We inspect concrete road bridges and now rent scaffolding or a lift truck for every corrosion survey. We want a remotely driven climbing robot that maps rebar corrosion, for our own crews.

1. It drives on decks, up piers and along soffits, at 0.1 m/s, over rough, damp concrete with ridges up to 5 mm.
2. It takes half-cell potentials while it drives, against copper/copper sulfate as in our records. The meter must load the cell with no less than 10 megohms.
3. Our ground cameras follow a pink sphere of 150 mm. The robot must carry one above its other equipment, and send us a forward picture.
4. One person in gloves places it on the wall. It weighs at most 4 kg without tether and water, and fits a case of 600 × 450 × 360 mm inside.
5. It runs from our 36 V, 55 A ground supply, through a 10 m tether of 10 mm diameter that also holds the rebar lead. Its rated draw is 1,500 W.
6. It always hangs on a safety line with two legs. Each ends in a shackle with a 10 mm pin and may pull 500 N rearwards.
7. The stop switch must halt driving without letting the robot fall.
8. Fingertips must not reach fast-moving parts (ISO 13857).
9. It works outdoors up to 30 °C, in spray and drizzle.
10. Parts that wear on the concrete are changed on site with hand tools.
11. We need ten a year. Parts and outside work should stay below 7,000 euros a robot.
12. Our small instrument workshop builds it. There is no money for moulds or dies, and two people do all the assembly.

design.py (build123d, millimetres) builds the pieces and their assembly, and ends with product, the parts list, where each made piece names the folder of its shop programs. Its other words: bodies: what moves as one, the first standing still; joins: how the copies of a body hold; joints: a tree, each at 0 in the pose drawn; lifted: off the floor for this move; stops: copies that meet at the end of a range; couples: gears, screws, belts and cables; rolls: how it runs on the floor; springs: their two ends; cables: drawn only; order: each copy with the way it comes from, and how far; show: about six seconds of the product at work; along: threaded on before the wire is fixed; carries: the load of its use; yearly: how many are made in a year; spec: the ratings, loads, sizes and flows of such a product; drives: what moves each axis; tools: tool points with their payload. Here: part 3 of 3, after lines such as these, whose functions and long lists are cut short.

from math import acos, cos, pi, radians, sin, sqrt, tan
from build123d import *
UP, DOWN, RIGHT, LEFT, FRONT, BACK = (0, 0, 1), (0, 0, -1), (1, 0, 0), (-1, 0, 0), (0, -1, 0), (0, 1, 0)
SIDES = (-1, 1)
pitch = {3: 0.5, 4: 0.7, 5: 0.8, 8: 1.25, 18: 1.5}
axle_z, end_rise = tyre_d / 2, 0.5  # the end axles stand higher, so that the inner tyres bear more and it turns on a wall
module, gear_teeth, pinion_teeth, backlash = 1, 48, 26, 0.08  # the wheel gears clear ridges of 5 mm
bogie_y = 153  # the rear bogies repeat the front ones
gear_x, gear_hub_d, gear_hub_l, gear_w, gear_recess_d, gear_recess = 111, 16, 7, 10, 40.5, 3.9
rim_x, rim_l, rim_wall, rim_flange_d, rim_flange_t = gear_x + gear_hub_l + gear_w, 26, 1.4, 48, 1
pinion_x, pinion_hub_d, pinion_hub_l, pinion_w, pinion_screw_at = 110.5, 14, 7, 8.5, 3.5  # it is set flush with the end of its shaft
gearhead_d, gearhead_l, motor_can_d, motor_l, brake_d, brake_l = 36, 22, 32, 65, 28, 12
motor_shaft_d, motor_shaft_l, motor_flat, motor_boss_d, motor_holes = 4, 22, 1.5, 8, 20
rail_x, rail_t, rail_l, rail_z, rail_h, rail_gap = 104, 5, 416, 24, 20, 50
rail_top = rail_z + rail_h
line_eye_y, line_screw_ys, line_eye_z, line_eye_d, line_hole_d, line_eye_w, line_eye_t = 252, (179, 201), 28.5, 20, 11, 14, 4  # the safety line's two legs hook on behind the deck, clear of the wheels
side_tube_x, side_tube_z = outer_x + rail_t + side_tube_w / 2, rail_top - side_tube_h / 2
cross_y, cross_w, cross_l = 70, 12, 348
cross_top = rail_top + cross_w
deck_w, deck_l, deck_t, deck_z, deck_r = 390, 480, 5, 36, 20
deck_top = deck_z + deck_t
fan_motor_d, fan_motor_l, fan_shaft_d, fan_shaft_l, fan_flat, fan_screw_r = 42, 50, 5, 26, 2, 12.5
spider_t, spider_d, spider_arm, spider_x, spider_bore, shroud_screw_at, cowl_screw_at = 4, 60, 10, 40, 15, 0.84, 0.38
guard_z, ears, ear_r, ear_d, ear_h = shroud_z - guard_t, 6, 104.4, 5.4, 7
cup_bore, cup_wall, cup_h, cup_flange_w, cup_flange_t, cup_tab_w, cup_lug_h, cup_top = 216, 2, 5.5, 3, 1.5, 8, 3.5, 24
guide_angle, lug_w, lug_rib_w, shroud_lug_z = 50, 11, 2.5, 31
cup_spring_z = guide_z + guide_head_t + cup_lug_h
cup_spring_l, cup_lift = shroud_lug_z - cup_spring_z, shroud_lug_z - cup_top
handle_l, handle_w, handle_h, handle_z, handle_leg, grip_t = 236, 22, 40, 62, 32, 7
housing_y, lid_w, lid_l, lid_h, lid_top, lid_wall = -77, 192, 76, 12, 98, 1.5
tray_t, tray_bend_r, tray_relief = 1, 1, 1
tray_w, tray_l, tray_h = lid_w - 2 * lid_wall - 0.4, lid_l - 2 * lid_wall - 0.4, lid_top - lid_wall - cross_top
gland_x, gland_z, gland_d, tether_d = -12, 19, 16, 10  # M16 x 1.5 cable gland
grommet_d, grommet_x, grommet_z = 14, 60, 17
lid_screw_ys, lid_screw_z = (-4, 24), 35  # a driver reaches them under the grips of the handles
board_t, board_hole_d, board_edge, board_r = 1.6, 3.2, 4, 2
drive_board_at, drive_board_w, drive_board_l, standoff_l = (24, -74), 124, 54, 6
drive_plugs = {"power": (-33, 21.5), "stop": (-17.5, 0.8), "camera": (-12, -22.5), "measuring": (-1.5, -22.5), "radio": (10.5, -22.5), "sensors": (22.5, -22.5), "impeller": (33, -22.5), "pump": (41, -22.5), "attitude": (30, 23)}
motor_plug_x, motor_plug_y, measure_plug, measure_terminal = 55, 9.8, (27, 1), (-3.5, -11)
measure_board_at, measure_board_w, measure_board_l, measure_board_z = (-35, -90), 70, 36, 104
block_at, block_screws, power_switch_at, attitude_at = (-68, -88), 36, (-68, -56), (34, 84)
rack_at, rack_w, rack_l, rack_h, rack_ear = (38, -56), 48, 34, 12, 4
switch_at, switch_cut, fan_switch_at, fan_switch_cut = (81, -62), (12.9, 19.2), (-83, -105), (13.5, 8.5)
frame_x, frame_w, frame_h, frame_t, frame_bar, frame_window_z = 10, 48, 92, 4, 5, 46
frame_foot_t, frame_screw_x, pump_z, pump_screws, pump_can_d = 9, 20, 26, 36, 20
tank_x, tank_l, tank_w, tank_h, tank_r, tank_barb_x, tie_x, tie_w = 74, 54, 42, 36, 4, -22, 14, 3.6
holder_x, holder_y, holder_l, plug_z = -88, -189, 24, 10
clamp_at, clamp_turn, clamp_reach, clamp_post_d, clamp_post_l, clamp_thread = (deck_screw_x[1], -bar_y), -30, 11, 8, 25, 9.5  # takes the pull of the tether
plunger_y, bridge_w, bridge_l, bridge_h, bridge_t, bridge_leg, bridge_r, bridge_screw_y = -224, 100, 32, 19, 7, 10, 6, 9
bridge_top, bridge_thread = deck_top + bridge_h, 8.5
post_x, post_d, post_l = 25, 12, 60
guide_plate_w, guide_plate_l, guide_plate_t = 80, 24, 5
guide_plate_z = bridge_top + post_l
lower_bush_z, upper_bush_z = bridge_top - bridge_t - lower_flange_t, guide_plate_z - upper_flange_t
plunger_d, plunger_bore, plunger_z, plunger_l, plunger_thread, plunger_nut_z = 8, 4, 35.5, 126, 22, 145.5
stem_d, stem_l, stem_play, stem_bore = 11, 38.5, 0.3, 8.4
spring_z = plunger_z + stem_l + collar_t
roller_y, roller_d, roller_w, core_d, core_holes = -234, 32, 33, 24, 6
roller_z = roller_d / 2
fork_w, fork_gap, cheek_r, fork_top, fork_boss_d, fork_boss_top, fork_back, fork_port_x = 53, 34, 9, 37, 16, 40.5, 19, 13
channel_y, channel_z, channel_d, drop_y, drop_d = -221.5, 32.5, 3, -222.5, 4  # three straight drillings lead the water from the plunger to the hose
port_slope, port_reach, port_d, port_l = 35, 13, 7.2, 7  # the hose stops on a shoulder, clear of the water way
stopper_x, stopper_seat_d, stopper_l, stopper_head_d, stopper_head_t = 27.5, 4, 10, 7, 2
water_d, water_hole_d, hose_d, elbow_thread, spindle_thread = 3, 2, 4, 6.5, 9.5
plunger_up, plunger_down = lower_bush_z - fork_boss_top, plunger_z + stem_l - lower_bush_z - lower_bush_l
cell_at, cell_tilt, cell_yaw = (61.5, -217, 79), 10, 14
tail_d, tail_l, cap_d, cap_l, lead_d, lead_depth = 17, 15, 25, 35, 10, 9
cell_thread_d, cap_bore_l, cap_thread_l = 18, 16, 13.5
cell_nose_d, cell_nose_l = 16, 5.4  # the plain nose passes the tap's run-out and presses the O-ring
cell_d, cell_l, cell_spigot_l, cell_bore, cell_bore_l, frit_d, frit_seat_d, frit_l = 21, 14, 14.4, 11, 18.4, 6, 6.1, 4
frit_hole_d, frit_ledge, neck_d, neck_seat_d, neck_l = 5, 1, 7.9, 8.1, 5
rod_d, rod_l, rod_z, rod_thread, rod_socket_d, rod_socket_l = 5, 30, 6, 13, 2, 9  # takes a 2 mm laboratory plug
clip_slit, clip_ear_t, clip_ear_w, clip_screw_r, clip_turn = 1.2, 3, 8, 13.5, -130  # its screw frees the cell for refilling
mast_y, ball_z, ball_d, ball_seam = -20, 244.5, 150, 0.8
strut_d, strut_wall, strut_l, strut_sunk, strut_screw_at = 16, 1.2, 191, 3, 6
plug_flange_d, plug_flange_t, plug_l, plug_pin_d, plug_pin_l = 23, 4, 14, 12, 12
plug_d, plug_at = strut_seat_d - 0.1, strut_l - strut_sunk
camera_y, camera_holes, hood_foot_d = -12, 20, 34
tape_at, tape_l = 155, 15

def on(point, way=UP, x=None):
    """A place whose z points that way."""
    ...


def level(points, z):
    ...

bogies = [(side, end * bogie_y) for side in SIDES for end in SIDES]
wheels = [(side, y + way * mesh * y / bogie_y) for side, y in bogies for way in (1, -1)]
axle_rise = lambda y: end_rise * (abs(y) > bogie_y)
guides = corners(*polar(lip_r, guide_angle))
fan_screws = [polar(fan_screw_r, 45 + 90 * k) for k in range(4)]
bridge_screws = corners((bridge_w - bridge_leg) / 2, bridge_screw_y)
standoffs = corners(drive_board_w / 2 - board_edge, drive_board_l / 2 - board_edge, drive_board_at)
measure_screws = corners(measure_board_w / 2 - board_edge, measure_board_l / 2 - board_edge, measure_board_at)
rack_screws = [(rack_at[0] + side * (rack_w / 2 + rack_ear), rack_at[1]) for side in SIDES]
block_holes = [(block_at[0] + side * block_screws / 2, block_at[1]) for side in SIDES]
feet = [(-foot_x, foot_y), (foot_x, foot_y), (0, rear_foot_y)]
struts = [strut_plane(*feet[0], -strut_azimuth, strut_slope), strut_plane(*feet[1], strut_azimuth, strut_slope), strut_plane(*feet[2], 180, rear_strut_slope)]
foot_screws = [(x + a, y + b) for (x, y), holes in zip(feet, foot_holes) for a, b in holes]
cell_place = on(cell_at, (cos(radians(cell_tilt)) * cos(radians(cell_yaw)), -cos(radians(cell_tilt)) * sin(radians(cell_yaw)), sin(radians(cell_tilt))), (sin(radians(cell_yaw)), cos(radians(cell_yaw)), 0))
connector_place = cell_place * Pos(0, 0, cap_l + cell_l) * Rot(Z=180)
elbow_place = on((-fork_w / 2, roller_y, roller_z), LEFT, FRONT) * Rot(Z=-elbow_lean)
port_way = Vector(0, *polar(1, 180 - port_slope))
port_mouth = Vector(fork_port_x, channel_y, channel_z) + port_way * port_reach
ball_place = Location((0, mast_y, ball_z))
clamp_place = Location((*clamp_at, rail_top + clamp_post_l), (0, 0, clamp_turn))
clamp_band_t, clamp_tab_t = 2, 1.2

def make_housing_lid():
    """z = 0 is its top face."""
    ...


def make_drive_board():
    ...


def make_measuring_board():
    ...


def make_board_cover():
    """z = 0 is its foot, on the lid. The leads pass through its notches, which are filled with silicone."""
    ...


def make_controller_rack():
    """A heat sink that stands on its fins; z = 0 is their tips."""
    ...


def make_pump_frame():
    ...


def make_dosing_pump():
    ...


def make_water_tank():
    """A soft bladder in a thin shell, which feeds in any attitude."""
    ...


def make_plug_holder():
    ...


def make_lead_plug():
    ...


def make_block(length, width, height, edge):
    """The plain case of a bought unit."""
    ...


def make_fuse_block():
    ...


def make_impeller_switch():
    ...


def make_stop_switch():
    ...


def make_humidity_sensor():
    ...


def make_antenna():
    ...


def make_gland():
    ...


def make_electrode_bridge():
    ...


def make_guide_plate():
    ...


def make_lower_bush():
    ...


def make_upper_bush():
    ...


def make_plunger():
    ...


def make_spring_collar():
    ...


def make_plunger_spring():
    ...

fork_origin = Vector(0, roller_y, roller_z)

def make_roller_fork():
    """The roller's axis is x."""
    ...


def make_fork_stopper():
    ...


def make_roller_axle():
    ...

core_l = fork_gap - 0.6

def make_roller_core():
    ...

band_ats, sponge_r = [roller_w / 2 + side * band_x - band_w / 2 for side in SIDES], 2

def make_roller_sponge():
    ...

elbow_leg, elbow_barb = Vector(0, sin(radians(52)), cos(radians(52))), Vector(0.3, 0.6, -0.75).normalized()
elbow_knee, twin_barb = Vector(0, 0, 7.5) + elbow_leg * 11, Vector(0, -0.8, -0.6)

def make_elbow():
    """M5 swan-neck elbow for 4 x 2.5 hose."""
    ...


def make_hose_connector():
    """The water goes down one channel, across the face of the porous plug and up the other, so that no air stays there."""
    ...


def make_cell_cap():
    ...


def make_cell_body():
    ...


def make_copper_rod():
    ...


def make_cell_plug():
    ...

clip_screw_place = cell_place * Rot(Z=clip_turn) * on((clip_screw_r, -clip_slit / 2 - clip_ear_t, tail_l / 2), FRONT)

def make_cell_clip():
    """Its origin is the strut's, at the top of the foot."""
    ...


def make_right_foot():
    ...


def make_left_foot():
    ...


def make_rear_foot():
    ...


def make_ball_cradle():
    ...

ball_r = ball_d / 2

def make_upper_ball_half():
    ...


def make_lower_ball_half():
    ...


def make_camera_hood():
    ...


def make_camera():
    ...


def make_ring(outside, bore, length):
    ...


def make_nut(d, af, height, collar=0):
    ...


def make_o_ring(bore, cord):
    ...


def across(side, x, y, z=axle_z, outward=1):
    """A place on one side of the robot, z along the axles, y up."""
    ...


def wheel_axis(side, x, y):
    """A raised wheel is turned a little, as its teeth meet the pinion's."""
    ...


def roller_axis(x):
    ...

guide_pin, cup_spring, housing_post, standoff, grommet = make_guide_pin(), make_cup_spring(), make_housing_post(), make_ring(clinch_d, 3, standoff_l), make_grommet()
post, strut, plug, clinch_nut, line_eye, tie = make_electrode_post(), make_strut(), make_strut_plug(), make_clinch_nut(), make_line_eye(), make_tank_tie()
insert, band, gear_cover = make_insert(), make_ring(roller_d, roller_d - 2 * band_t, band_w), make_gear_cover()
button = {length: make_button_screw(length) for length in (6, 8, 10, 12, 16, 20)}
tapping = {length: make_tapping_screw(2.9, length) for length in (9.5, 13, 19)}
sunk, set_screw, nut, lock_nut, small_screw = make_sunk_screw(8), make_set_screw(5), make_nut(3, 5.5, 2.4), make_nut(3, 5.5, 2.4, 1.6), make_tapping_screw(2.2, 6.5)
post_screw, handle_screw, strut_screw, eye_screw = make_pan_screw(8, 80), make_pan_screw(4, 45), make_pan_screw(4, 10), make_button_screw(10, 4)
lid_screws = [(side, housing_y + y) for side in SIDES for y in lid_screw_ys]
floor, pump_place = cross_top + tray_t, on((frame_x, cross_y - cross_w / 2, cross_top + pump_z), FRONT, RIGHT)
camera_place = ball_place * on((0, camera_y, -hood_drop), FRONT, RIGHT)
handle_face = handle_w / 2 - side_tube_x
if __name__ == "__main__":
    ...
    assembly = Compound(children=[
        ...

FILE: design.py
        *[on(p, DOWN) * clinch_nut for p in level(block_holes, cross_top)],  # Clinch nut
        *[Location((side * spider_x, -cross_y, floor)) * clinch_nut for side in SIDES],  # Clinch nut
        Location((*drive_board_at, cross_top + standoff_l)) * make_drive_board(),  # Drive board-1
        *[Location(p) * button[6] for p in level(standoffs, cross_top + standoff_l + board_t)],  # Drive board screw
        Location((*block_at, floor)) * make_fuse_block(),  # Fuse block-1
        *[Location(p) * button[6] for p in level(block_holes, floor + 2)],  # Fuse block screw
        Location((*power_switch_at, floor)) * make_block(40, 20, 10, 1.5),  # Power switch-1
        on((attitude_at[0], housing_y + tray_l / 2 - tray_t, attitude_at[1]), FRONT, RIGHT) * make_block(20, 16, 3, 0.5),  # Attitude sensor-1

        on((gland_x, housing_y - tray_l / 2, cross_top + gland_z), FRONT, RIGHT) * make_gland(),  # Tether gland-1
        on((gland_x, housing_y - tray_l / 2 + tray_t, cross_top + gland_z), BACK, RIGHT) * make_nut(gland_d, 19, 4),  # Gland nut-1
        *[across(side, tray_w / 2, housing_y, cross_top + grommet_z) * grommet for side in SIDES],  # Grommet
        on((grommet_x, housing_y + tray_l / 2, cross_top + grommet_z), BACK) * grommet,  # Grommet
        Location((0, housing_y, lid_top)) * make_housing_lid(),  # Housing lid-1
        *[across(side, lid_w / 2, y, cross_top + lid_screw_z) * button[6] for side, y in lid_screws],  # Lid screw
        Location((*measure_board_at, measure_board_z)) * make_measuring_board(),  # Measuring board-1
        *[Location(p) * tapping[9.5] for p in level(measure_screws, measure_board_z + board_t)],  # Measuring board screw
        Location((*measure_board_at, lid_top)) * make_board_cover(),  # Board cover-1
        Location((*rack_at, lid_top)) * make_controller_rack(),  # Controller rack-1
        *[Location(p) * tapping[9.5] for p in level(rack_screws, lid_top + rack_h)],  # Rack screw
        Location((*rack_at, lid_top + rack_h)) * make_block(46, 26, 9, 2.5),  # Impeller controller-1
        Location((*switch_at, lid_top), (0, 0, 90)) * make_stop_switch(),  # Stop switch-1
        Location((*fan_switch_at, lid_top)) * make_impeller_switch(),  # Impeller switch-1
        Location((0, cross_y, cross_top)) * make_pump_frame(),  # Pump frame-1
        *[on((side * frame_screw_x, cross_y, rail_top), DOWN) * tapping[19] for side in SIDES],  # Pump frame screw
        Location((tank_x, cross_y, cross_top)) * make_water_tank(),  # Water tank-1
        *[Location((tank_x + side * tie_x, cross_y, cross_top)) * tie for side in SIDES],  # Tank tie
        pump_place * make_dosing_pump(),  # Dosing pump-1
        *[pump_place * Pos(side * pump_screws / 2, 0, 2) * tapping[9.5] for side in SIDES],  # Pump screw
        on((handle_face, -104, 78), RIGHT, BACK) * make_humidity_sensor(),  # Humidity sensor-1
        on((handle_face, -93, 92), RIGHT, BACK) * make_block(4, 16, 3, 1),  # Temperature probe-1
        on((-side_tube_x, handle_l / 2 - handle_leg, 70), FRONT, RIGHT) * make_block(handle_w, 36, 8, 1),  # Radio receiver-1
        Location((-side_tube_x + 3, 78, handle_z + handle_h)) * make_antenna(),  # Antenna-1
        Location((holder_x, holder_y, rail_top)) * make_plug_holder(),  # Plug holder-1
        on((holder_x - holder_l / 2, holder_y, rail_top + plug_z), LEFT) * make_lead_plug(),  # Lead plug-1

        Location((0, plunger_y, deck_top)) * make_electrode_bridge(),  # Electrode bridge-1
        *[on((x, y + plunger_y, deck_z), DOWN) * button[12] for x, y in bridge_screws],  # Bridge screw
        *[Location((side * post_x, plunger_y, bridge_top)) * post for side in SIDES],  # Electrode post
        Location((0, plunger_y, guide_plate_z)) * make_guide_plate(),  # Guide plate-1
        *[Location((side * post_x, plunger_y, guide_plate_z + guide_plate_t)) * post_screw for side in SIDES],  # Electrode post screw
        Location((0, plunger_y, lower_bush_z)) * make_lower_bush(),  # Lower bush-1
        Location((0, plunger_y, upper_bush_z)) * make_upper_bush(),  # Upper bush-1
        Location((0, plunger_y, plunger_z)) * make_plunger(),  # Plunger-1
        Location((0, plunger_y, plunger_z + stem_l)) * make_spring_collar(),  # Spring collar-1
        Location((0, plunger_y, spring_z)) * make_plunger_spring(),  # Plunger spring-1
        Location((0, plunger_y, plunger_nut_z)) * make_nut(8, 13, 6.8),  # Plunger nut-1
        Location(fork_origin) * make_roller_fork(),  # Roller fork-1
        on((stopper_x + stopper_head_t, channel_y, channel_z), LEFT) * make_fork_stopper(),  # Fork stopper-1
        roller_axis(-fork_w / 2) * make_roller_axle(),  # Roller axle-1
        roller_axis(fork_w / 2) * button[12],  # Roller axle screw-1
        elbow_place * make_elbow(),  # Hose elbow-1
        roller_axis(-core_l / 2) * make_roller_core(),  # Roller core-1
        roller_axis(-roller_w / 2) * make_roller_sponge(),  # Roller sponge-1
        *[roller_axis(at - roller_w / 2) * band for at in band_ats],  # Sponge band

        struts[1].location * make_cell_clip(),  # Cell clip-1
        clip_screw_place * button[12],  # Cell clip screw-1
        clip_screw_place * on((0, 0, -clip_slit - 2 * clip_ear_t), DOWN) * lock_nut,  # Cell clip nut-1
        cell_place * make_cell_cap(),  # Cell cap-1
        cell_place * Pos(0, 0, rod_z) * make_copper_rod(),  # Copper rod-1
        cell_place * Pos(0, 0, rod_z) * make_cell_plug(),  # Cell plug-1
        cell_place * Pos(0, 0, (2 * cap_l - cap_bore_l - cell_spigot_l) / 2) * make_o_ring(12, 2),  # Cell seal-1
        cell_place * Pos(0, 0, cap_l - cell_spigot_l) * make_cell_body(),  # Cell body-1
        cell_place * Pos(0, 0, cap_l - cell_spigot_l + cell_bore_l + frit_ledge) * make_ring(frit_d, 0, frit_l),  # Porous plug-1
        connector_place * make_hose_connector(),  # Hose connector-1

        Location((*feet[0], deck_top)) * make_left_foot(),  # Left foot-1
        Location((*feet[1], deck_top)) * make_right_foot(),  # Right foot-1
        Location((*feet[2], deck_top)) * make_rear_foot(),  # Rear foot-1
        *[on(p, DOWN) * tapping[13] for p in level(foot_screws, deck_z)],  # Foot screw
        *[plane.location * Pos(0, 0, -strut_sunk) * strut for plane in struts],  # Strut
        *[plane.location * Pos(0, 0, plug_at - plug_l) * plug for plane in struts],  # Strut plug
        *[plane.location * on((strut_d / 2, 0, plug_at - strut_screw_at), RIGHT) * strut_screw for plane in struts],  # Strut screw
        struts[0].location * Pos(0, 0, tape_at) * make_ring(strut_d + 1, strut_d + 0.04, tape_l),  # Wire tape-1
        ball_place * make_ball_cradle(),  # Ball cradle-1
        ball_place * make_lower_ball_half(),  # Lower ball half-1
        ball_place * make_upper_ball_half(),  # Upper ball half-1
        ball_place * make_camera_hood(),  # Camera hood-1
        camera_place * make_camera(),  # Camera-1
        *[camera_place * Pos(side * camera_holes / 2, camera_holes / 2, 1.6) * small_screw for side in SIDES],  # Camera screw
    ])


def made(name, material, finish, **more):
    return {name: {"folder": name.lower().replace(" ", "_"), "material": material, "finish": finish, **more}}


def bought(article, *names, **more):
    return {name: {"bought": article, **more} for name in names}


def stainless(article, *names):
    return bought(article, *names, material="stainless steel 304", finish="stainless steel")


def thread(male, d, start, end, coarse=None):
    return {"male": male, "d": d, "pitch": coarse or pitch[d], "from": list(start), "to": list(end)}


def copies(name, first, last=None):
    return [f"{name}-{k}" for k in (range(first, last + 1) if last else range(1, first + 1))]


def put(names, way=None, travel=30, **more):
    return {"put": [names] if isinstance(names, str) else names, **({"from": list(way), "travel": travel} if way else {}), **more}


def hinge(name, at, axis, parent="frame"):
    return {"name": name, "type": "hinge", "on": parent, "moves": name, "at": list(at), "axis": list(axis)}


def cable(d, finish, *points, body="frame"):
    """Through the points; a fourth value names the body that carries a point, a tuple gives its direction."""
    spots = [Vector(*p[:3]) for p in points]
    through = []
    for k, point in enumerate(points):
        legs = [b - a for a, b in zip(spots[max(k - 1, 0):k + 1], spots[max(k - 1, 0) + 1:k + 2])]
        way = next((Vector(v) for v in point[3:] if isinstance(v, tuple)), sum((leg.normalized() for leg in legs), Vector()))
        through.append([next((v for v in point[3:] if isinstance(v, str)), body), list(spots[k]), list(way.normalized())])
    return {"d": d, "finish": finish, "through": through}


bogie_names = [f"{end} {side}" for side in ("left", "right") for end in ("front", "rear")]
wheel_names = [f"{bogie} {which}" for bogie in bogie_names for which in ("wheel", "inner wheel")]
wheel_parts = ("Axle", "Wheel gear", "Gear pin", "Rim", "Tyre", "Wheel clip")
ALU, BLACK, GREY, CREAM, BLUE, PINK = "aluminium", "#26282b plastic", "#565c65 plastic", "#ece4d2 plastic", "#1f8fdd plastic", "#f0408c paint"
GEARMOTOR = "DC gear motor 36 V 6 W 100:1 with power-off brake 0.01 N m, quadrature encoder and suppression capacitors"
FAN_MOTOR = "ventilated brushless outrunner motor 4250, 36 V 1300 W, 550 rpm per volt"


def wheel_group(k):
    side, y = wheels[k - 1]
    out, up = (side, 0, 0), Plane(wheel_axis(side, gear_x, y)).y_dir
    return {"group": wheel_names[k - 1], "steps": [
        put(f"Axle-{k}"), put(f"Wheel gear-{k}", out, 60), put(f"Gear pin-{k}", up, 40),
        {"group": f"tyre {k}", "steps": [put(f"Rim-{k}"), put(f"Tyre-{k}", out)]}, put(f"@tyre {k}", out, 40), put(f"Wheel clip-{k}", (0, -out[0], 0), 12)]}


def drive_side(n):
    """One side's rails with their motors and wheels."""
    out, inward, name = (SIDES[n - 1], 0, 0), (-SIDES[n - 1], 0, 0), ("left", "right")[n - 1]
    two, four = (2 * n - 1, 2 * n), range(4 * n - 3, 4 * n + 1)
    bearing = lambda k: [f"Wheel bearing outer ring-{k}", f"Wheel bearing inner ring-{k}"]
    return {"group": f"{name} drive", "steps": [
        put(f"Inner rail-{n}"), *[put(bearing(2 * k - 1), out, 10) for k in four],
        *[put([f"Gearmotor-{k}", f"Gearmotor shaft-{k}"], inward) for k in two], put([f"Gearmotor screw-{k}" for k in four], out, 12),
        put([f"Gear cover-{k}" for k in two], out), put([f"Gear cover screw-{k}" for k in four], out, 12),
        put([f"Pinion-{k}" for k in two], out), put([f"Pinion set screw-{k}" for k in two], UP, 12),
        put(f"Line eye-{n}", inward, 10), put([f"Line eye screw-{k}" for k in two], inward, 12),
        put([f"Rail spacer-{k}" for k in two], out, 10), put([f"Spacer screw-{k}" for k in two], inward, 12),
        *[step for k in four for step in (wheel_group(k), put(f"@{wheel_names[k - 1]}", out, 60))],
        {"group": f"{name} outer rail", "steps": [
            put(f"Outer rail-{n}"), *[put(bearing(2 * k), inward, 10) for k in four], put([f"Bearing shield-{k}" for k in two], inward, 10),
            put(f"Side tube-{n}", out, 10), put([f"Side tube sleeve-{k}" for k in four], UP, 12), put([f"Shield sleeve-{k}" for k in four], out, 12),
            put([f"Shield screw-{k}" for k in four], inward), put([f"Shield nut-{k}" for k in four], out, 10)]},
        put(f"@{name} outer rail", out, 20), put([f"Spacer screw-{k + 4}" for k in two], out, 12)]}


def leg(k):
    return [put(f"Strut plug-{k}", -struts[k - 1].z_dir, 20), put(f"Strut-{k}", -struts[k - 1].z_dir, 20), put(f"Strut screw-{k}", struts[k - 1].x_dir, 12)]


cell_way, clip_way = Plane(cell_place).z_dir, Plane(clip_screw_place).z_dir
gear_ratio = gear_teeth / pinion_teeth
RED, BLACK_WIRE, HOSE = "#d8402c plastic", "black rubber", "#e4e8e6 plastic"
plug_top, heavy_d = cross_top + standoff_l + board_t + 8, 4.2  # leads of 6 mm2


def port(place, point, way):
    """The mouth of a fitting, and the way into it."""
    mouth = (place * Pos(point)).position
    return (*mouth, tuple(mouth - (place * Pos(Vector(point) + way)).position))


def in_clamp(y):
    place = clamp_place * Pos(-clamp_reach, y, tether_d / 2 + clamp_band_t - 0.2)
    return (*place.position, tuple(Plane(place).y_dir))


def plugged(name, x=0, higher=0):
    """The end of a cable in its plug on the drive board."""
    return (drive_board_at[0] + drive_plugs[name][0] + x, drive_board_at[1] + drive_plugs[name][1], plug_top + higher, DOWN)


def beside(points, x, y, z):
    return [(p[0] + x, p[1] + y, p[2] + z, *p[3:]) for p in points]


sleeved = {-1: [(-118, 0, 59), (-117, -48, 64), (-108, -70, 72)], 1: [(152, -44, 59), (140, -60, 65), (118, -70, 72)]}  # where the rear motors' cables cross the front tube


def motor_cable(side, y):
    end, wall, socket = y / bogie_y, side * tray_w / 2, drive_board_at[0] + side * motor_plug_x
    lane, high = housing_y + end * 2, cross_top + grommet_z
    along = ([(-120, 50, 60)] if side < 0 else [(126, 45, 59), (146, -8, 57)]) + sleeved[side]
    outside = [(side * 66, y + 4, 62), (side * 92, y + 18, 66), (side * 114, -108, 70)] if end < 0 else [(side * 66, y - 6, 62), (side * 98, 112, 62), (side * 116, 76, 60), *along]
    inside = [(-76, lane + 5, 79), (-46, drive_board_at[1] + end * motor_plug_y, 85)] if side < 0 else []
    return cable(3.2, BLACK_WIRE, (side * 54, y, axle_z + motor_can_d / 2, UP), *outside, (wall + side * 3, lane, high, (-side, 0, 0)), (wall - side * 3, lane, high, (-side, 0, 0)), *inside,
                 (socket, drive_board_at[1] + end * motor_plug_y, plug_top, DOWN) if side < 0 else (socket, lane + end * 2, high - 1))


camera_wire = [(0, -31, 235.5, BACK), (0, -20, 222, DOWN), (0, -20, 174, DOWN), (-10, -40, 163), (-36, -70, 170), (-46, -90, 186), (-36, -101, 201), (-20, -99, 211), (2, -97, 216), (20, -98, 211), (37, -101, 200),
               (48, -106, 182), (42, -124, 173), (22, -126, 155), (12, -112, 130), (13, -92, 103, DOWN), (13, -92, 92, DOWN), plugged("camera")]
sender_wire = [(-31, -97, 165, RIGHT), (-28, -108, 158), (-25, -114, 150), (-26, -110, 138), (-19, -106, 124), (-2, -101, 122), (10, -94, 110), (14, -90.5, 97, DOWN), plugged("camera")]
pump_wire = [(frame_x, 92, 82, BACK), (24, 102, 80), (39, 88, 76), (40, 56, 74), (66, 20, 72), (68, -14, 73), (grommet_x, -36, 73, FRONT), (grommet_x, -44, 73.5, FRONT), (63, -70, 82), (64, -88, 83), plugged("pump")]
radio_wire = [(-160, 78, 84, FRONT), (-152, 20, 88), (-135, -50, 90), (-96, -82, 100.5), (-60, -86, 100.5), (0, -86, 100.5), (26, -88.5, 101), (36, -90, 92)]
wiring = [
    cable(tether_d, "#34363a fabric", (-216, -368, 5.1), (-192, -334, 5.1), (-138, -296, 6), (-108, -280, 14), (-82, -266, 30), (-65, -246, 51), (-54, -217, 68), *[in_clamp(y) for y in (-5, 5)], (gland_x, -136, 75, BACK), (gland_x, -110, 75, BACK)),
    cable(heavy_d, RED, (gland_x - 2.1, -110, 75, BACK), (gland_x - 2.1, -104, 75, BACK), (-26, -92, 83), (-46, -93, 86), (-60, -93, 73, DOWN)),
    cable(heavy_d, BLACK_WIRE, (gland_x + 2.1, -110, 75, BACK), (gland_x + 2.1, -104, 75, BACK), (-22, -86, 83), (-46, -83, 86), (-60, -83, 73, DOWN)),
    cable(heavy_d, RED, (-76, -93, 73, UP), (-80, -84, 89), (-83, -68, 87), (-83, -58, 66, DOWN)),
    cable(heavy_d, RED, (-53, -56, 66, UP), (-42, -62, 89), (-10, -82, 92), (14, -92, 91), (24, -92, 97), (34, -87, 110), (37, -69, 114.5, BACK)),
    cable(heavy_d, BLACK_WIRE, (-76, -83, 73, UP), (-58, -74, 90), (16, -86, 89), (33, -92, 97), (44, -88, 110), (46, -69, 114.5, BACK)),
    *[cable(1.4, RED, (-83 + way * 3, -105, 89, DOWN), (-80 + way * 3, -102, 82), (-72 + way * 2, -88, 87), (-69 + way * 2, -66, 84), (-68 + way * 2, -60, 66, DOWN)) for way in SIDES],
    cable(1.4, BLACK_WIRE, (-76, -83, 73, UP), (-76.5, -80, 84), (-76.5, -71, 88), (-76, -60, 80), (-76, -56, 66, DOWN)),
    *[cable(heavy_d, finish, (44 + 6 * k, -43, 114.5, BACK), (48 + 6 * k, -22, 115), (54 + 5 * k, -7 + 2 * k, 94), (48 + 3 * k, -4.4 + 4.4 * k, 58), (28, -4.4 + 4.4 * k, 47.5, LEFT), (20, -4.4 + 4.4 * k, 47.5, LEFT))
      for k, finish in enumerate((RED, "#e8c820 plastic", BLACK_WIRE))],
    cable(1.8, RED, (-68, -83, 73, UP), (-56, -78, 83), (-22, -60, 88), plugged("power", 2, 8)),
    cable(1.8, BLACK_WIRE, (-76, -83, 73, UP), (-60, -76, 86), (-26, -58, 90), plugged("power", -2, 8)),
    *[cable(1.8, RED, (81, -62 + way * 3, 81.5, LEFT), (62, -68 + way * 3, 84), (32, -74 + way * 2, 85), plugged("stop", 2.5 * way)) for way in SIDES],
    *[cable(1.2, "#e8c820 plastic", (gland_x + 0.8 * way, -110, 71.8, BACK), (gland_x + 0.8 * way, -104, 71.8, BACK), (gland_x + 0.8 * way, drive_board_at[1] - 24, plug_top - 2, BACK)) for way in SIDES],  # to the stop switch on the ground
    cable(1.8, BLACK_WIRE, (attitude_at[0] + 9, housing_y + tray_l / 2 - 2.5, attitude_at[1], RIGHT), (52, -47, 82), plugged("attitude")),
    *[motor_cable(side, y) for side, y in bogies], cable(9, BLACK_WIRE, *sleeved[-1]), cable(7, CREAM, *sleeved[1]),
    cable(1.8, "#e8c820 plastic", (20, -69, 114.5, FRONT), (24, -88, 114), (42, -94, 108), (47, -92, 97, DOWN), plugged("impeller")),
    *[cable(1.4, finish, (-5, -92 + 2 * k, 110, RIGHT), (4, -92 + 2 * k, 110, RIGHT), (16, -94.5 + 1.5 * k, 97, DOWN), plugged("measuring", 2 * k - 3)) for k, finish in enumerate((RED, "#2fae7c plastic", "#3a78e0 plastic", "white plastic"))],
    cable(1.4, RED, *camera_wire), cable(1.4, BLACK_WIRE, *beside(camera_wire, 0, -1.1, 1.1)),
    cable(1.4, RED, *sender_wire), cable(1.4, BLACK_WIRE, *beside(sender_wire, -1.1, 0, 1.1)),
    cable(2, BLACK_WIRE, (-156, -108, 70.5, (0, -1, -1)), (-157, -119, 67), (-166, -122, 60), (-179, -122, 57), (-184, -110, 60), (-183, -94, 69), (-178, -82, 73), (-164, -81, 77), (-148, -92, 85), (-131, -95, 90), (-114, -96, 97),
          (-96, -94, 100.5), (-60, -90, 100.5), (0, -90, 100.5), (28, -90, 100.5), (40, -90, 92), plugged("sensors")),
    cable(1.4, BLACK_WIRE, (-156.5, -93, 84, DOWN), (-152, -93, 80), (-146, -93, 85)),
    *[cable(1.4, BLACK_WIRE, *beside(radio_wire, 0, 0, 1.4 * k), plugged("radio", 2 * k - 3)) for k in range(2)],
    cable(5.5, BLACK_WIRE, (-30, -96, 165), (-62, -98, 172)), cable(1.4, BLACK_WIRE, (-31, -96, 165, RIGHT), (-18, -70, 162), (-8, -40, 163), (1.5, -20, 174, UP), (1.5, -20, 222, UP), (1.5, -31, 235.5, FRONT)),
    cable(1.4, BLACK_WIRE, (-159.5, 78, 103.5, RIGHT), (-153, 78, 99), (-153, 80, 89), (-158, 82, 84, LEFT)),
    cable(1.4, RED, *pump_wire), cable(1.4, BLACK_WIRE, *beside(pump_wire, 0, 0, 1.5)),
    cable(lead_d, "#dcc41e plastic", (*(Vector(cell_at) + cell_way * rod_z), tuple(-cell_way)), (*(Vector(cell_at) - cell_way * 3), tuple(-cell_way)), (30, -208, 74), (-5, -202, 68), (-28, -199.5, 62.5), (-50, -194, 57.5), (-74, holder_y, 54, LEFT), (-82, holder_y, 54, LEFT)),
    cable(2.4, BLACK_WIRE, (-102, holder_y, 56, UP), (-100, -178, 67), (-88, -150, 72), (-72, -130, 77), (-63, -124, 85)),
    *[cable(1.6, finish, (-63, -124, 85), (-56 + shift, -123, 93), (-53 + shift, -121, 104), (-49 + shift, -115, 110), (x, -107, 109, BACK)) for finish, shift, x in (("#3a78e0 plastic", 0, -41), (RED, 1.7, -36))],
    cable(1.8, RED, (gland_x, -110, 78, BACK), (gland_x, -104, 78, BACK), (-6, -94, 86), (8, -93, 92), (11, -93, 104), (0, -108, 120), (-26, -118, 117), (-36, -107, 109, BACK)),
    cable(2.4, "white plastic", (15.5, -214, 61.3, UP), (14.5, -214, 73), (13.5, -206, 81), (13, -196.5, 73), (14, -196, 45.3, DOWN)),
    cable(hose_d, HOSE, (tank_x + tank_barb_x, cross_y, cross_top + tank_h + 8, UP), (37, 59, 119), (frame_x + 7, 56, 100, DOWN)),
    cable(hose_d, HOSE, (frame_x - 7, 56, 100, UP), (-8, 38, 120), (-34, -10, 122), (-54, -70, 134), (-57, -108, 152), (-51, -120, 170), (-30, -122, 181), (-4, -120, 183), (22, -124, 177), (40, -138, 163), (42, -154, 142), (38, -170, 120),
          (52, -198, 111), (76, -220, 112), (94, -227, 105), port(connector_place, Vector(-2.6, -2, 10.5) + twin_barb * 8, twin_barb)),
    cable(hose_d, HOSE, (0, plunger_y, plunger_z + plunger_l - 3, UP, "plunger"), (16, -224, 174, "plunger"), (36, -225, 165), (60, -227, 139), (84, -230, 116), port(connector_place, Vector(2.6, -2, 10.5) + twin_barb * 8, twin_barb)),
    cable(hose_d, HOSE, *[(*(port_mouth - port_way * depth), tuple(port_way)) for depth in (port_l, 0)], (0, -245, 43, LEFT), (-22, -245, 39), port(elbow_place, elbow_knee + elbow_barb * 6, elbow_barb), body="plunger"),
]

product = {
    "name": "Climbing bridge inspection robot",
    "yearly": 10,
    "pieces": {
        **made("Chassis plate", "ASA", "#2e3136 plastic"),
        **made("Inner rail", "aluminium 6061-T6", ALU),
        **made("Outer rail", "aluminium 6061-T6", ALU),
        **made("Line eye", "aluminium 6061-T6", ALU),
        **made("Clamp post", "aluminium 6061-T6", ALU),
        **made("Bearing shield", "acetal (POM)", "#d9a514 plastic"),
        **made("Side tube", "aluminium 6063-T6", ALU),
        **made("Side tube sleeve", "aluminium 6063-T6", ALU),
        **made("Shield sleeve", "aluminium 6063-T6", ALU),
        **made("Cross tube sleeve", "aluminium 6063-T6", ALU),
        **made("Rail spacer", "aluminium 6061-T6", ALU),
        **made("Cross bar", "aluminium 6061-T6", ALU),
        **made("Cross tube", "aluminium 6063-T6", "black anodised aluminium"),
        **made("Corner link", "aluminium 6061-T6", ALU),
        **made("Handle link", "aluminium 6061-T6", ALU),
        **made("Handle riser", "PA12", BLACK),
        **made("Handle", "PA12", BLACK),
        **made("Pinion", "aluminium 7075-T6", ALU),
        **made("Axle", "aluminium 7075-T6", ALU),
        **made("Wheel gear", "acetal (POM)", CREAM),
        **made("Gear cover", "PA12", BLACK),
        **made("Rim", "PA12", BLACK),
        **made("Motor spider", "aluminium 6061-T6", ALU),
        **made("Impeller hub", "aluminium 6061-T6", ALU),
        **made("Impeller", "aluminium 7075-T6", ALU),
        **made("Cooling fan", "PA12", BLACK),
        **made("Motor cowl", "PA12", BLACK),
        **made("Shroud", "PA12", BLACK),
        **made("Suction cup", "PA12", BLACK),
        **made("Impeller guard", "aluminium 6061-T6", ALU),
        **made("Wear lip", "HDPE", BLACK),
        **made("Guide pin", "aluminium 6061-T6", ALU),
        **made("Cup spring", "stainless steel 304", "stainless steel"),
        **made("Housing post", "PVC", BLACK),
        **made("Housing tray", "aluminium 5052-H32", "#c5ced6 paint"),
        **made("Housing lid", "PA12", "#4a5560 plastic"),
        **made("Drive board", "FR4", "green"),
        **made("Measuring board", "FR4", "green"),
        **made("Board cover", "PA12", "#4a5560 plastic"),
        **made("Controller rack", "aluminium 6061-T6", "black anodised aluminium"),
        **made("Pump frame", "PA12", BLUE),
        **made("Plug holder", "PA12", BLACK),
        **made("Electrode bridge", "PVC", GREY),
        **made("Electrode post", "PVC", GREY),
        **made("Guide plate", "PVC", GREY),
        **made("Lower bush", "acetal (POM)", "#e6d3ae plastic"),
        **made("Upper bush", "acetal (POM)", "#c9bfa8 plastic"),
        **made("Plunger", "PVC", "#45484e plastic"),
        **made("Spring collar", "ABS", CREAM),
        **made("Plunger spring", "spring steel", "#6e4328 paint"),
        **made("Roller fork", "PA12", "#6c7078 plastic"),
        **made("Fork stopper", "PVC", GREY),
        **made("Roller axle", "acetal (POM)", CREAM),
        **made("Roller core", "PVC", GREY),
        **made("Roller sponge", "foam", "#e3d23c foam"),  # PVA sponge, hard when dry and soft when wet
        **made("Cell clip", "PA12", BLUE),
        **made("Cell cap", "PVC", "#d8392f plastic", threads=[thread(False, cell_thread_d, (0, 0, cap_l), (0, 0, cap_l - cap_thread_l)), thread(False, rod_d, (0, 0, lead_depth), (0, 0, cap_l - cap_bore_l))]),
        **made("Cell body", "PVC", "#70797a plastic", threads=[thread(True, cell_thread_d, (0, 0, cell_nose_l), (0, 0, cell_spigot_l - 2.5))]),
        **made("Copper rod", "copper", "copper", threads=[thread(True, rod_d, (0, 0, 0), (0, 0, rod_thread + 1))]),
        **made("Hose connector", "resin", "#dfe8e2 plastic"),
        **made("Left foot", "PA12", "#34373b plastic"),
        **made("Right foot", "PA12", "#34373b plastic"),
        **made("Rear foot", "PA12", "#34373b plastic"),
        **made("Strut", "PVC", "#68707b plastic"),
        **made("Strut plug", "PA6", CREAM),
        **made("Ball cradle", "PA12", BLUE),
        **made("Lower ball half", "foam", PINK),  # both halves are rigid, machinable foam
        **made("Upper ball half", "foam", PINK),
        **made("Camera hood", "PA12", "#cc55cc plastic", inside="#4a0a35 plastic"),
        # Screws that go into metal, and the set screws, get removable threadlocker.
        # The drive board, impeller controller and radio receiver get a sealing coat.
        **stainless("ISO7380 M3x6", "Drive board screw", "Fuse block screw", "Lid screw", "Gear cover screw"),
        **stainless("ISO7380 M3x8", "Spacer screw", "Deck screw", "Cross bar screw", "Impeller motor screw", "Upper post screw", "Impeller screw", "Shroud screw", "Cowl screw", "Tether clamp screw", "Lip screw"),
        **stainless("ISO7380 M3x12", "Lower post screw", "Bridge screw", "Roller axle screw", "Cell clip screw"),
        **stainless("ISO7380 M3x16", "Clamp post screw"),
        **stainless("ISO7380 M3x20", "Shield screw", "Front spider screw"),
        **stainless("ISO7380 M4x10", "Line eye screw"),
        **stainless("ISO4762 M3x12", "Corner screw"),
        **stainless("ISO4762 M3x20", "Rail screw"),
        **stainless("ISO4762 M3x25", "Side tube screw", "Rear spider screw"),
        **stainless("ISO10642 M3x8", "Bumper screw", "Gearmotor screw", "Guide screw"),
        **stainless("ISO4026 M3x5", "Pinion set screw", "Hub set screw"),
        **stainless("ISO7045 M4x45", "Handle screw"),
        **stainless("TAPPING 2.2x6.5", "Camera screw", "Cooling fan screw", "Guard screw"),
        **stainless("TAPPING 2.9x9.5", "Rack screw", "Pump screw", "Measuring board screw"),
        **stainless("TAPPING 2.9x13", "Foot screw"),
        **stainless("TAPPING 2.9x19", "Pump frame screw"),
        **bought("ISO7045 M4x10", "Strut screw", material="PA6", finish="white plastic"),
        **bought("ISO7045 M8x80", "Electrode post screw", material="PA6", finish=CREAM),
        **bought("ISO4032 M8", "Plunger nut", material="PA6", finish=CREAM),
        **stainless("ISO4032 M3", "Shield nut"),
        **stainless("ISO10511 M3", "Spider nut", "Cell clip nut"),
        **stainless("ISO7040 M5", "Hub nut"),
        **bought("slotted spring pin ISO 8752 2 x 16", "Gear pin", material="stainless steel 304", finish="stainless steel", grams=0.3),
        **stainless("ISO2338 2.5x8", "Hub dowel"),
        **stainless("DIN6799 4", "Wheel clip"),
        **bought("INSERT M3x5", "Lip insert"),
        **stainless("STANDOFF M3x6", "Standoff"),
        **stainless("CLINCH M3", "Clinch nut"),
        **bought("sealed ball bearing 684-2RS, 4 x 9 x 4", "Wheel bearing outer ring", "Wheel bearing inner ring", material="steel", finish="steel"),
        **bought("ORING 12x2", "Cell seal"),
        **bought("GLAND M16", "Tether gland", finish="black plastic"),
        **bought("double-pole rocker switch 21 x 15, 6 A, with rubber cap", "Stop switch", finish="black plastic", material="PA6", grams=5),
        **bought("miniature rocker switch 17 x 10, 3 A, with rubber cap", "Impeller switch", finish="#f0402a plastic", material="PA6", grams=2),
        **bought("rubber-lined P-clip 10 mm, DIN 3016", "Tether clamp", finish="black rubber", material="stainless steel 304", grams=3),
        **bought("gland lock nut M16 x 1.5", "Gland nut", material="PA6", finish="black plastic", grams=1, threads=[thread(False, gland_d, (0, 0, 0), (0, 0, 4), 1.5)]),
        **bought("cable grommet 10 x 14", "Grommet", material="rubber EPDM", finish="black rubber", grams=0.6),
        **bought("spiked model-car tyre 65 x 25 with foam insert", "Tyre", material="rubber NR", finish="#2b2d30 rubber", grams=14),
        **bought(GEARMOTOR, "Gearmotor", finish="#55585a paint", material="steel", grams=142,
                 threads=[thread(False, 3, (side * motor_holes / 2, 0, 0), (side * motor_holes / 2, 0, -5)) for side in SIDES]),
        **bought(GEARMOTOR, "Gearmotor shaft", finish="steel", material="steel", grams=3),
        **bought(FAN_MOTOR, "Impeller motor stator", finish="black paint", material="steel", grams=125, threads=[thread(False, 3, (x, y, 0), (x, y, 6)) for x, y in fan_screws]),
        **bought(FAN_MOTOR, "Impeller motor rotor", finish="dark grey paint", material="steel", grams=80, threads=[thread(True, 5, (0, 0, -fan_shaft_l), (0, 0, 9 - fan_shaft_l))]),
        **bought("sensorless brushless speed controller 36 V 60 A with governor, current limit, telemetry and throttle hold", "Impeller controller", finish="white plastic", material="PVC", grams=45),
        **bought("solid-state power switch 36 V 60 A with soft start", "Power switch", finish="black plastic", material="PVC", grams=15),
        **bought("inertial sensor module 5 V, I2C", "Attitude sensor", finish="#143f8f plastic", material="FR4", grams=2),
        **bought("distribution block, 2 poles, with a 60 A cartridge fuse and a 5 A blade fuse, 58 V", "Fuse block", finish="black plastic", material="PA6", grams=22),
        **bought("bladder tank 70 ml with filler cap and 3 mm barb", "Water tank", finish="#e4e8e6 plastic", material="HDPE", grams=18),
        **bought("cable tie 200 x 3.6", "Tank tie", finish="black plastic", material="PA6", grams=0.7),
        **bought("peristaltic dosing pump 5 V 1 W", "Dosing pump", finish="light grey plastic", material="ABS", grams=40),
        **bought("humidity sensor DHT11 5 V", "Humidity sensor", finish="#4db2f5 plastic", material="ABS", grams=1),
        **bought("surface temperature probe NTC 10k", "Temperature probe", finish="brass", material="brass", grams=1.5),
        **bought("radio receiver 2.4 GHz 5 V with two-way serial telemetry", "Radio receiver", finish="#143f8f plastic", material="ABS", grams=7),
        **bought("dome antenna 2.4 GHz", "Antenna", finish="#1c8a86 plastic", material="ABS", grams=1),
        **bought("banana plug 4 mm", "Lead plug", finish="brass", material="brass", grams=3),
        **bought("laboratory plug 2 mm", "Cell plug", finish="brass", material="brass", grams=1),
        **bought("board camera 25 x 25 with M12 lens and video transmitter, 5 V", "Camera", finish="black plastic", material="ABS", grams=9),
        **bought("hose elbow M5 for 4 mm hose", "Hose elbow", finish="#dfe3e6 plastic", material="PP", grams=0.7, threads=[thread(True, 5, (0, 0, 0), (0, 0, -5))]),
        **bought("porous ceramic plug 6 x 4", "Porous plug", finish="white plastic", material="ceramic", grams=0.3),

        **bought("rubber band 30 x 1.5 x 1", "Sponge band", finish="#3a3a30 rubber", material="rubber NR", grams=0.2),
        **bought("PVC insulating tape 15 mm", "Wire tape", finish="#4aa8f5 plastic", material="PVC", grams=0.4),
    },
    "bodies": {
        "frame": ["Chassis plate-1"],
        **{name: [f"{part}-{k}" for part in wheel_parts] + copies("Wheel bearing inner ring", 2 * k - 1, 2 * k) for k, name in enumerate(wheel_names, 1)},
        **{f"{name} pinion": [f"Gearmotor shaft-{k}", f"Pinion-{k}", f"Pinion set screw-{k}"] for k, name in enumerate(bogie_names, 1)},
        "impeller": ["Impeller motor rotor-1", "Impeller hub-1", "Hub set screw-1", "Hub nut-1", "Hub dowel-1", "Impeller-1", *copies("Impeller screw", 4), "Cooling fan-1", *copies("Cooling fan screw", 3)],
        "cup": ["Suction cup-1", "Wear lip-1", *copies("Lip insert", ears), *copies("Lip screw", ears)],
        "plunger": ["Plunger-1", "Spring collar-1", "Plunger nut-1", "Roller fork-1", "Fork stopper-1", "Roller axle-1", "Roller axle screw-1", "Hose elbow-1"],
        "roller": ["Roller core-1", "Roller sponge-1", *copies("Sponge band", 2)],
    },
    "joins": [
        *[join for k in range(1, 9) for join in (
            [f"Gear pin-{k}", f"Axle-{k}", "press"], [f"Gear pin-{k}", f"Wheel gear-{k}", "press"], [f"Tyre-{k}", f"Rim-{k}", "glue"], [f"Wheel clip-{k}", f"Axle-{k}", "snap"],
            [f"Wheel bearing outer ring-{2 * k - 1}", f"Inner rail-{(k + 3) // 4}", "press"], [f"Wheel bearing outer ring-{2 * k}", f"Outer rail-{(k + 3) // 4}", "press"])],
        *[[part, "Housing tray-1", "press"] for part in copies("Standoff", 4) + copies("Clinch nut", 8)],
        ["Hub dowel-1", "Impeller hub-1", "press"], *[[insert, "Suction cup-1", "press"] for insert in copies("Lip insert", ears)],
        *[[grommet, "Housing tray-1", "snap"] for grommet in copies("Grommet", 3)],
        ["Stop switch-1", "Housing lid-1", "snap"], ["Impeller switch-1", "Housing lid-1", "snap"],
        ["Board cover-1", "Housing lid-1", "glue"],  # neutral silicone, which can be cut to reach the board
        ["Impeller controller-1", "Controller rack-1", "glue"], ["Power switch-1", "Housing tray-1", "glue"],  # heat-conducting adhesive
        ["Attitude sensor-1", "Housing tray-1", "glue"], *[[part, "Handle-1", "glue"] for part in ("Humidity sensor-1", "Temperature probe-1", "Radio receiver-1", "Antenna-1")],  # double-sided foam tape
        *[[tie, part, "tie"] for tie in copies("Tank tie", 2) for part in ("Water tank-1", "Cross tube-2")],
        ["Plug holder-1", "Cross bar-1", "glue"], ["Lead plug-1", "Plug holder-1", "glue"],
        ["Lower bush-1", "Electrode bridge-1", "press"], ["Upper bush-1", "Guide plate-1", "press"],  # their flanges take the knocks and the spring
        ["Plunger-1", "Roller fork-1", "glue"], ["Fork stopper-1", "Roller fork-1", "glue"], ["Spring collar-1", "Plunger-1", "glue"],
        ["Roller sponge-1", "Roller core-1", "glue"], *[[band, "Roller sponge-1", "tie"] for band in copies("Sponge band", 2)],  # the bands are stretched on, not knotted
        ["Cell clip-1", "Strut-2", "glue"], ["Cell clip-1", "Cell cap-1", "clamp"], ["Wire tape-1", "Strut-1", "glue"],
        ["Porous plug-1", "Cell body-1", "glue"], ["Hose connector-1", "Cell body-1", "glue"], ["Copper rod-1", "Cell cap-1", "glue"],  # epoxy seals the plug's rim, the neck and the rod's thread
        ["Cell plug-1", "Copper rod-1", "press"],
        *[[f"Strut-{k}", f"{foot} foot-1", "glue"] for k, foot in enumerate(("Left", "Right", "Rear"), 1)],
        *[[plug, "Ball cradle-1", "glue"] for plug in copies("Strut plug", 3)],
        ["Lower ball half-1", "Ball cradle-1", "glue"], ["Upper ball half-1", "Lower ball half-1", "glue"], ["Camera hood-1", "Lower ball half-1", "glue"],
    ],
    "joints": [
        *[hinge(name, (side * rim_x, y, axle_z + axle_rise(y)), RIGHT) for name, (side, y) in zip(wheel_names, wheels)],
        *[hinge(f"{name} pinion", (side * pinion_x, y, axle_z), RIGHT) for name, (side, y) in zip(bogie_names, bogies)],
        hinge("impeller", (0, 0, rail_top), UP),
        {"name": "cup", "type": "slide", "on": "frame", "moves": "cup", "at": [0, 0, cup_top], "axis": list(UP), "range": [0, cup_lift]},  # it also tilts a little on its pins
        {"name": "plunger", "type": "slide", "on": "frame", "moves": "plunger", "at": [0, plunger_y, bridge_top], "axis": list(UP), "range": [-plunger_down, plunger_up], "lifted": True},  # below 0 in a hollow, or off the floor
        hinge("roller", (0, roller_y, roller_z), RIGHT, "plunger"),
    ],
    "stops": [
        *[{"joint": "cup", "at": 0, "between": ["Suction cup-1", pin]} for pin in copies("Guide pin", 4)], {"joint": "cup", "at": cup_lift, "between": ["Suction cup-1", "Shroud-1"]},
        {"joint": "plunger", "at": -plunger_down, "between": ["Spring collar-1", "Lower bush-1"]}, {"joint": "plunger", "at": plunger_up, "between": ["Roller fork-1", "Lower bush-1"]},
    ],
    "couples": [couple for k, name in enumerate(bogie_names, 1) for couple in (
        {"follows": f"{name} pinion", "drive": f"{name} wheel", "ratio": -gear_ratio, "between": [f"Pinion-{k}", f"Wheel gear-{2 * k - 1}"]},
        {"follows": f"{name} inner wheel", "drive": f"{name} pinion", "ratio": -1 / gear_ratio, "between": [f"Wheel gear-{2 * k}", f"Pinion-{k}"]})],
    "rolls": {"along": list(FRONT), "wheels": [[name, f"Tyre-{k}"] for k, name in enumerate(wheel_names, 1)] + [["roller", "Roller sponge-1"]]},
    "springs": [
        {"copy": "Plunger spring-1", "from": ["plunger", [0, plunger_y, spring_z]], "to": ["frame", [0, plunger_y, upper_bush_z]]},
        *[{"copy": f"Cup spring-{k}", "from": ["cup", [x, y, cup_spring_z]], "to": ["frame", [x, y, shroud_lug_z]]} for k, (x, y) in enumerate(guides, 1)],
    ],
    # A wheel drive's torque is shared by its bogie's two wheels, and its brake holds 1.8 N m there. Loss of suction means a fall onto the safety line, at the two line eyes.
    "drives": [
        *[{"joint": f"{name} wheel", "by": [f"Gearmotor-{k}", f"Gearmotor shaft-{k}"], "rated": 0.59, "peak": 1.4, "speed": 180, "brake": True} for k, name in enumerate(bogie_names, 1)],
        {"joint": "impeller", "by": ["Impeller motor stator-1", "Impeller motor rotor-1"], "rated": 0.7, "peak": 0.9, "speed": 88800},
    ],
    "tools": [{"on": "Roller sponge-1", "at": [0, roller_y, 0], "payload_kg": 0.25}],  # the payload is the electrode and the camera themselves
    "carries": [{"on": ["Impeller hub-1"], "newtons": 180}],  # the vortex's pull at the top speed of 14,800 rpm, which the backplate hands to the hub
    # 36 V, 50 A: a 36 V, 55 A supply on the ground, 10 m of tether (0.06 ohm), gland, fuse block; by its 60 A fuse and the power switch to the impeller controller (60 A) and its three phases.
    #   The power switch takes its own supply between its input and a thin lead from the block's minus.
    #   On decks and soffits the governor holds 13,000 rpm: 135 N of pull, 0.5 N m, 24 A. On walls it holds the top speed of 14,800 rpm: 175 N, 0.65 N m. The rated torque at top speed takes 38 A. The controller's limit is set to 50 A from the supply and 52 A in the phases, the peak torque.
    # 36 V, 2.5 A: by the block's 5 A fuse and terminal to the drive board (3 A fuse); by one pole of the stop switch to four DRV8871 bridges, limited to 0.53 A, one for each gear motor;
    #   by the other pole and a MOSFET to the four brakes, which close without current.
    # 5 V, 0.1 A: a converter and fuse of their own, for the microcontroller and the attitude sensor.
    # 5 V, 0.4 A: a second converter (0.6 A) and fuse, for the encoders (in the motor cables), camera, radio, measuring board, humidity sensor, probe and the stop relay.
    # 5 V, 0.2 A: a third converter (0.6 A) behind the stop switch, for the pump alone, by a MOSFET and a resistor that holds its starting current to 0.6 A.
    # 5 V isolated, 0.2 A: the measuring board's converter; the cell reaches its input by the lead, plug and coaxial cable, the rebar by a core of the tether; the cable's screen joins the rebar.
    # The stop switch cuts the wheels and the pump, closes the brakes and leaves the suction on; the red impeller switch opens the power switch.
    # A double-pole 5 V relay on the drive board, in line with the stop switch, is held closed by 0.05 A from the second converter, through two thin cores of the tether and the stop switch on the ground.
    # The impeller controller reports speed, current and heat on its signal lead, and keeps its last throttle if that lead fails.
    # The radio sends readings, wheel counts and attitude to the ground. The camera has its own transmitter, the thick black stub, fed from the camera's plug.
    # Water runs from the tank through the pump, across the cell's porous plug, and by plunger and elbow to the roller. Hoses are cemented into plunger and fork, and pushed onto barbs elsewhere.
    "cables": wiring,
    "order": [
        put("Chassis plate-1"), put(copies("Cross bar", 2), UP), put(copies("Deck screw", 7) + ["Clamp post screw-1"], DOWN, 18),
        drive_side(1), put("@left drive", DOWN, 60), drive_side(2), put("@right drive", DOWN, 60), put(copies("Cross bar screw", 4), UP, 12),
        put(copies("Cross tube", 2), UP), put(copies("Cross tube sleeve", 16), UP, 15), put(copies("Rail screw", 4), UP),
        put(copies("Corner link", 4), DOWN), put(copies("Handle link", 2), LEFT, 40), put(copies("Handle link", 3, 4), RIGHT, 40), put(copies("Bumper screw", 8) + copies("Corner screw", 4) + copies("Side tube screw", 4), UP),
        put(copies("Housing post", 2), UP), put(copies("Lower post screw", 2), DOWN, 15),
        {"group": "tray", "steps": [
            put("Housing tray-1"), put(copies("Standoff", 4) + copies("Clinch nut", 5, 6), DOWN, 10), put(copies("Clinch nut", 7, 8), UP, 10), put(copies("Clinch nut", 2), RIGHT, 10), put(copies("Clinch nut", 3, 4), LEFT, 10),
            put("Grommet-1", LEFT, 10), put("Grommet-2", RIGHT, 10), put("Grommet-3", BACK, 10),
            put("Tether gland-1", FRONT, 12), put("Gland nut-1", BACK, 10), put("Fuse block-1", UP, 45), put(copies("Fuse block screw", 2), UP, 45),
            put(["Power switch-1", "Attitude sensor-1"], UP, 45)]},
        put("@tray", UP), put(copies("Upper post screw", 2), UP, 45),
        {"group": "pump", "steps": [put("Pump frame-1"), put("Dosing pump-1", FRONT, 35), put(copies("Pump screw", 2), FRONT, 12)]}, put("@pump", UP), put(copies("Pump frame screw", 2), DOWN),
        {"group": "impeller drive", "steps": [
            put("Motor spider-1"), put(["Impeller motor stator-1", "Impeller motor rotor-1"], UP), put(copies("Impeller motor screw", 4), DOWN),
            {"group": "hub", "steps": [put("Impeller hub-1"), put("Hub dowel-1", DOWN, 10)]}, put("@hub", DOWN), put("Hub set screw-1", BACK, 12), put("Hub nut-1", DOWN, 12)]},
        put("@impeller drive", DOWN, 90), put(copies("Front spider screw", 2) + copies("Rear spider screw", 2), DOWN), put(copies("Spider nut", 2), UP, 12),
        put("Motor cowl-1", UP, 70), put(copies("Cowl screw", 2), UP, 12),
        {"group": "shroud and cup", "steps": [
            put("Suction cup-1"), put(copies("Lip insert", ears), DOWN, 10), put(copies("Guide pin", 4), DOWN),
            put(copies("Cup spring", 4), UP, 20), put("Shroud-1", UP), put(copies("Guide screw", 4), UP, 12)]},
        put("@shroud and cup", DOWN, 50), put(copies("Shroud screw", 4), DOWN, 40),
        {"group": "balanced impeller", "steps": [put("Impeller-1"), put("Cooling fan-1", UP, 10), put(copies("Cooling fan screw", 3), DOWN, 20)]},
        put("@balanced impeller", DOWN, 35), put(copies("Impeller screw", 4), DOWN), put("Impeller guard-1", DOWN, 15), put(copies("Guard screw", ears), DOWN, 15),
        put("Wear lip-1", DOWN, 15), put(copies("Lip screw", ears), DOWN, 15),
        put("Water tank-1", UP), put(copies("Tank tie", 2), in_place="tied"),
        put("Drive board-1", UP, 45), put(copies("Drive board screw", 4), UP, 40),
        {"group": "lid", "steps": [
            put("Housing lid-1"), put(["Stop switch-1", "Impeller switch-1", "Measuring board-1", "Controller rack-1"], UP),
            put(copies("Measuring board screw", 4) + copies("Rack screw", 2), UP, 20), put("Impeller controller-1", UP, 10)]},
        put("@lid", UP), put(copies("Lid screw", 2), LEFT, 12), put(copies("Lid screw", 3, 4), RIGHT, 12),
        put(copies("Handle riser", 4), UP), put(copies("Handle", 2), UP), put(copies("Handle screw", 4), UP, 50),
        put(["Humidity sensor-1", "Temperature probe-1"], RIGHT, 10), put("Radio receiver-1", RIGHT, 30), put("Antenna-1", UP, 10),
        {"group": "plug", "steps": [put("Plug holder-1"), put("Lead plug-1", LEFT, 20)]}, put("@plug", UP),
        put("Clamp post-1", UP, 12), put("Tether clamp-1", UP), put("Tether clamp screw-1", UP, 12),
        {"group": "electrode", "steps": [
            put("Electrode bridge-1"), put("Lower bush-1", DOWN),
            {"group": "plunger", "steps": [
                put("Roller fork-1"), put("Fork stopper-1", RIGHT, 12), put("Plunger-1", UP, 45),
                {"group": "roller", "steps": [put("Roller core-1"), put("Roller sponge-1", LEFT, 40), put(copies("Sponge band", 2), in_place="tied")]}, put("@roller", DOWN, 40),
                put("Roller axle-1", LEFT, 55), put("Roller axle screw-1", RIGHT, 12)]},
            put("@plunger", DOWN, 130), put("Spring collar-1", UP, 95), put("Plunger spring-1", UP, 95), put(copies("Electrode post", 2), UP),
            {"group": "guide plate", "steps": [put("Guide plate-1"), put("Upper bush-1", DOWN, 15)]}, put("@guide plate", UP, 50),
            put(copies("Electrode post screw", 2), UP, 85), put("Plunger nut-1", UP, 20)]},
        put("@electrode", FRONT, 50), put(copies("Bridge screw", 4), DOWN, 15), put("Hose elbow-1", LEFT, 10),
        {"group": "mast", "steps": [
            put("Ball cradle-1"), *leg(1), *leg(2), *leg(3), put("Wire tape-1", in_place="wound"), put("Cell clip-1", -struts[1].z_dir, 50),
            {"group": "cell", "steps": [
                put("Cell cap-1"), put("Copper rod-1", cell_way, 35), put("Cell seal-1", cell_way, 20),
                {"group": "cell body", "steps": [put("Cell body-1"), put("Porous plug-1", cell_way, 12), put("Hose connector-1", cell_way, 10)]}, put("@cell body", cell_way, 20)]},
            put("@cell", cell_way, 25), put("Cell clip nut-1", Plane(cell_place * Rot(Z=clip_turn)).x_dir, 8), put("Cell clip screw-1", clip_way, 14), put("Cell plug-1", -cell_way, 20),
            *[put(f"{foot} foot-1", -plane.z_dir) for foot, plane in zip(("Left", "Right", "Rear"), struts)], put("Lower ball half-1", UP, 50),
            {"group": "camera", "steps": [put("Camera hood-1"), put("Camera-1", FRONT, 40), put(copies("Camera screw", 2), FRONT, 40)]},
            put("@camera", UP, 80), put("Upper ball half-1", UP, 40)]},
        put("@mast", UP, 150), put(copies("Foot screw", 6), DOWN, 15),
        put("Board cover-1", UP, 20),
    ],
    "show": [
        {"move": {"impeller": 1440}, "seconds": 1},
        {"move": {"roll": 300, "impeller": 4320}, "seconds": 2, "steady": True},
        {"move": {"plunger": plunger_up, "cup": cup_lift, "impeller": 5400}, "seconds": 0.7},
        {"move": {"plunger": 0, "cup": 0, "impeller": 6480}, "seconds": 0.7},
        {"move": {"roll": 0, "impeller": 9360}, "seconds": 2, "steady": True},
    ],
    "spec": {"grams": 3000, "size": [line_eye_y + line_eye_d / 2 - roller_y + roller_d / 2, deck_w, ball_z + ball_r], "volts": 36, "watts": 1500, "use": "outdoor",
             "loads": [{"on": eye, "newtons": 500, "way": list(BACK), "at": [side * (rail_x - line_eye_t / 2), line_eye_y + line_hole_d / 2, line_eye_z]} for eye, side in zip(copies("Line eye", 2), SIDES)], "flows": [
        {"of": "water", "bar": 0.2, "in": list(port(connector_place, Vector(-2.6, -2, 10.5) + twin_barb * 7, twin_barb)[:3]), "out": list(port(connector_place, Vector(2.6, -2, 10.5) + twin_barb * 7, twin_barb)[:3]), "bore": 1.5},
        {"of": "water", "bar": 0.2, "in": [0, plunger_y, plunger_z + plunger_l - 5], "out": list(port_mouth - port_way * (port_l - 1)), "bore": 2},
        {"of": "water", "bar": 0.2, "in": list((elbow_place * Pos(elbow_knee + elbow_barb * 5)).position), "out": [0, roller_y + core_d / 2 - 1, roller_z], "bore": 1.5}]},
}
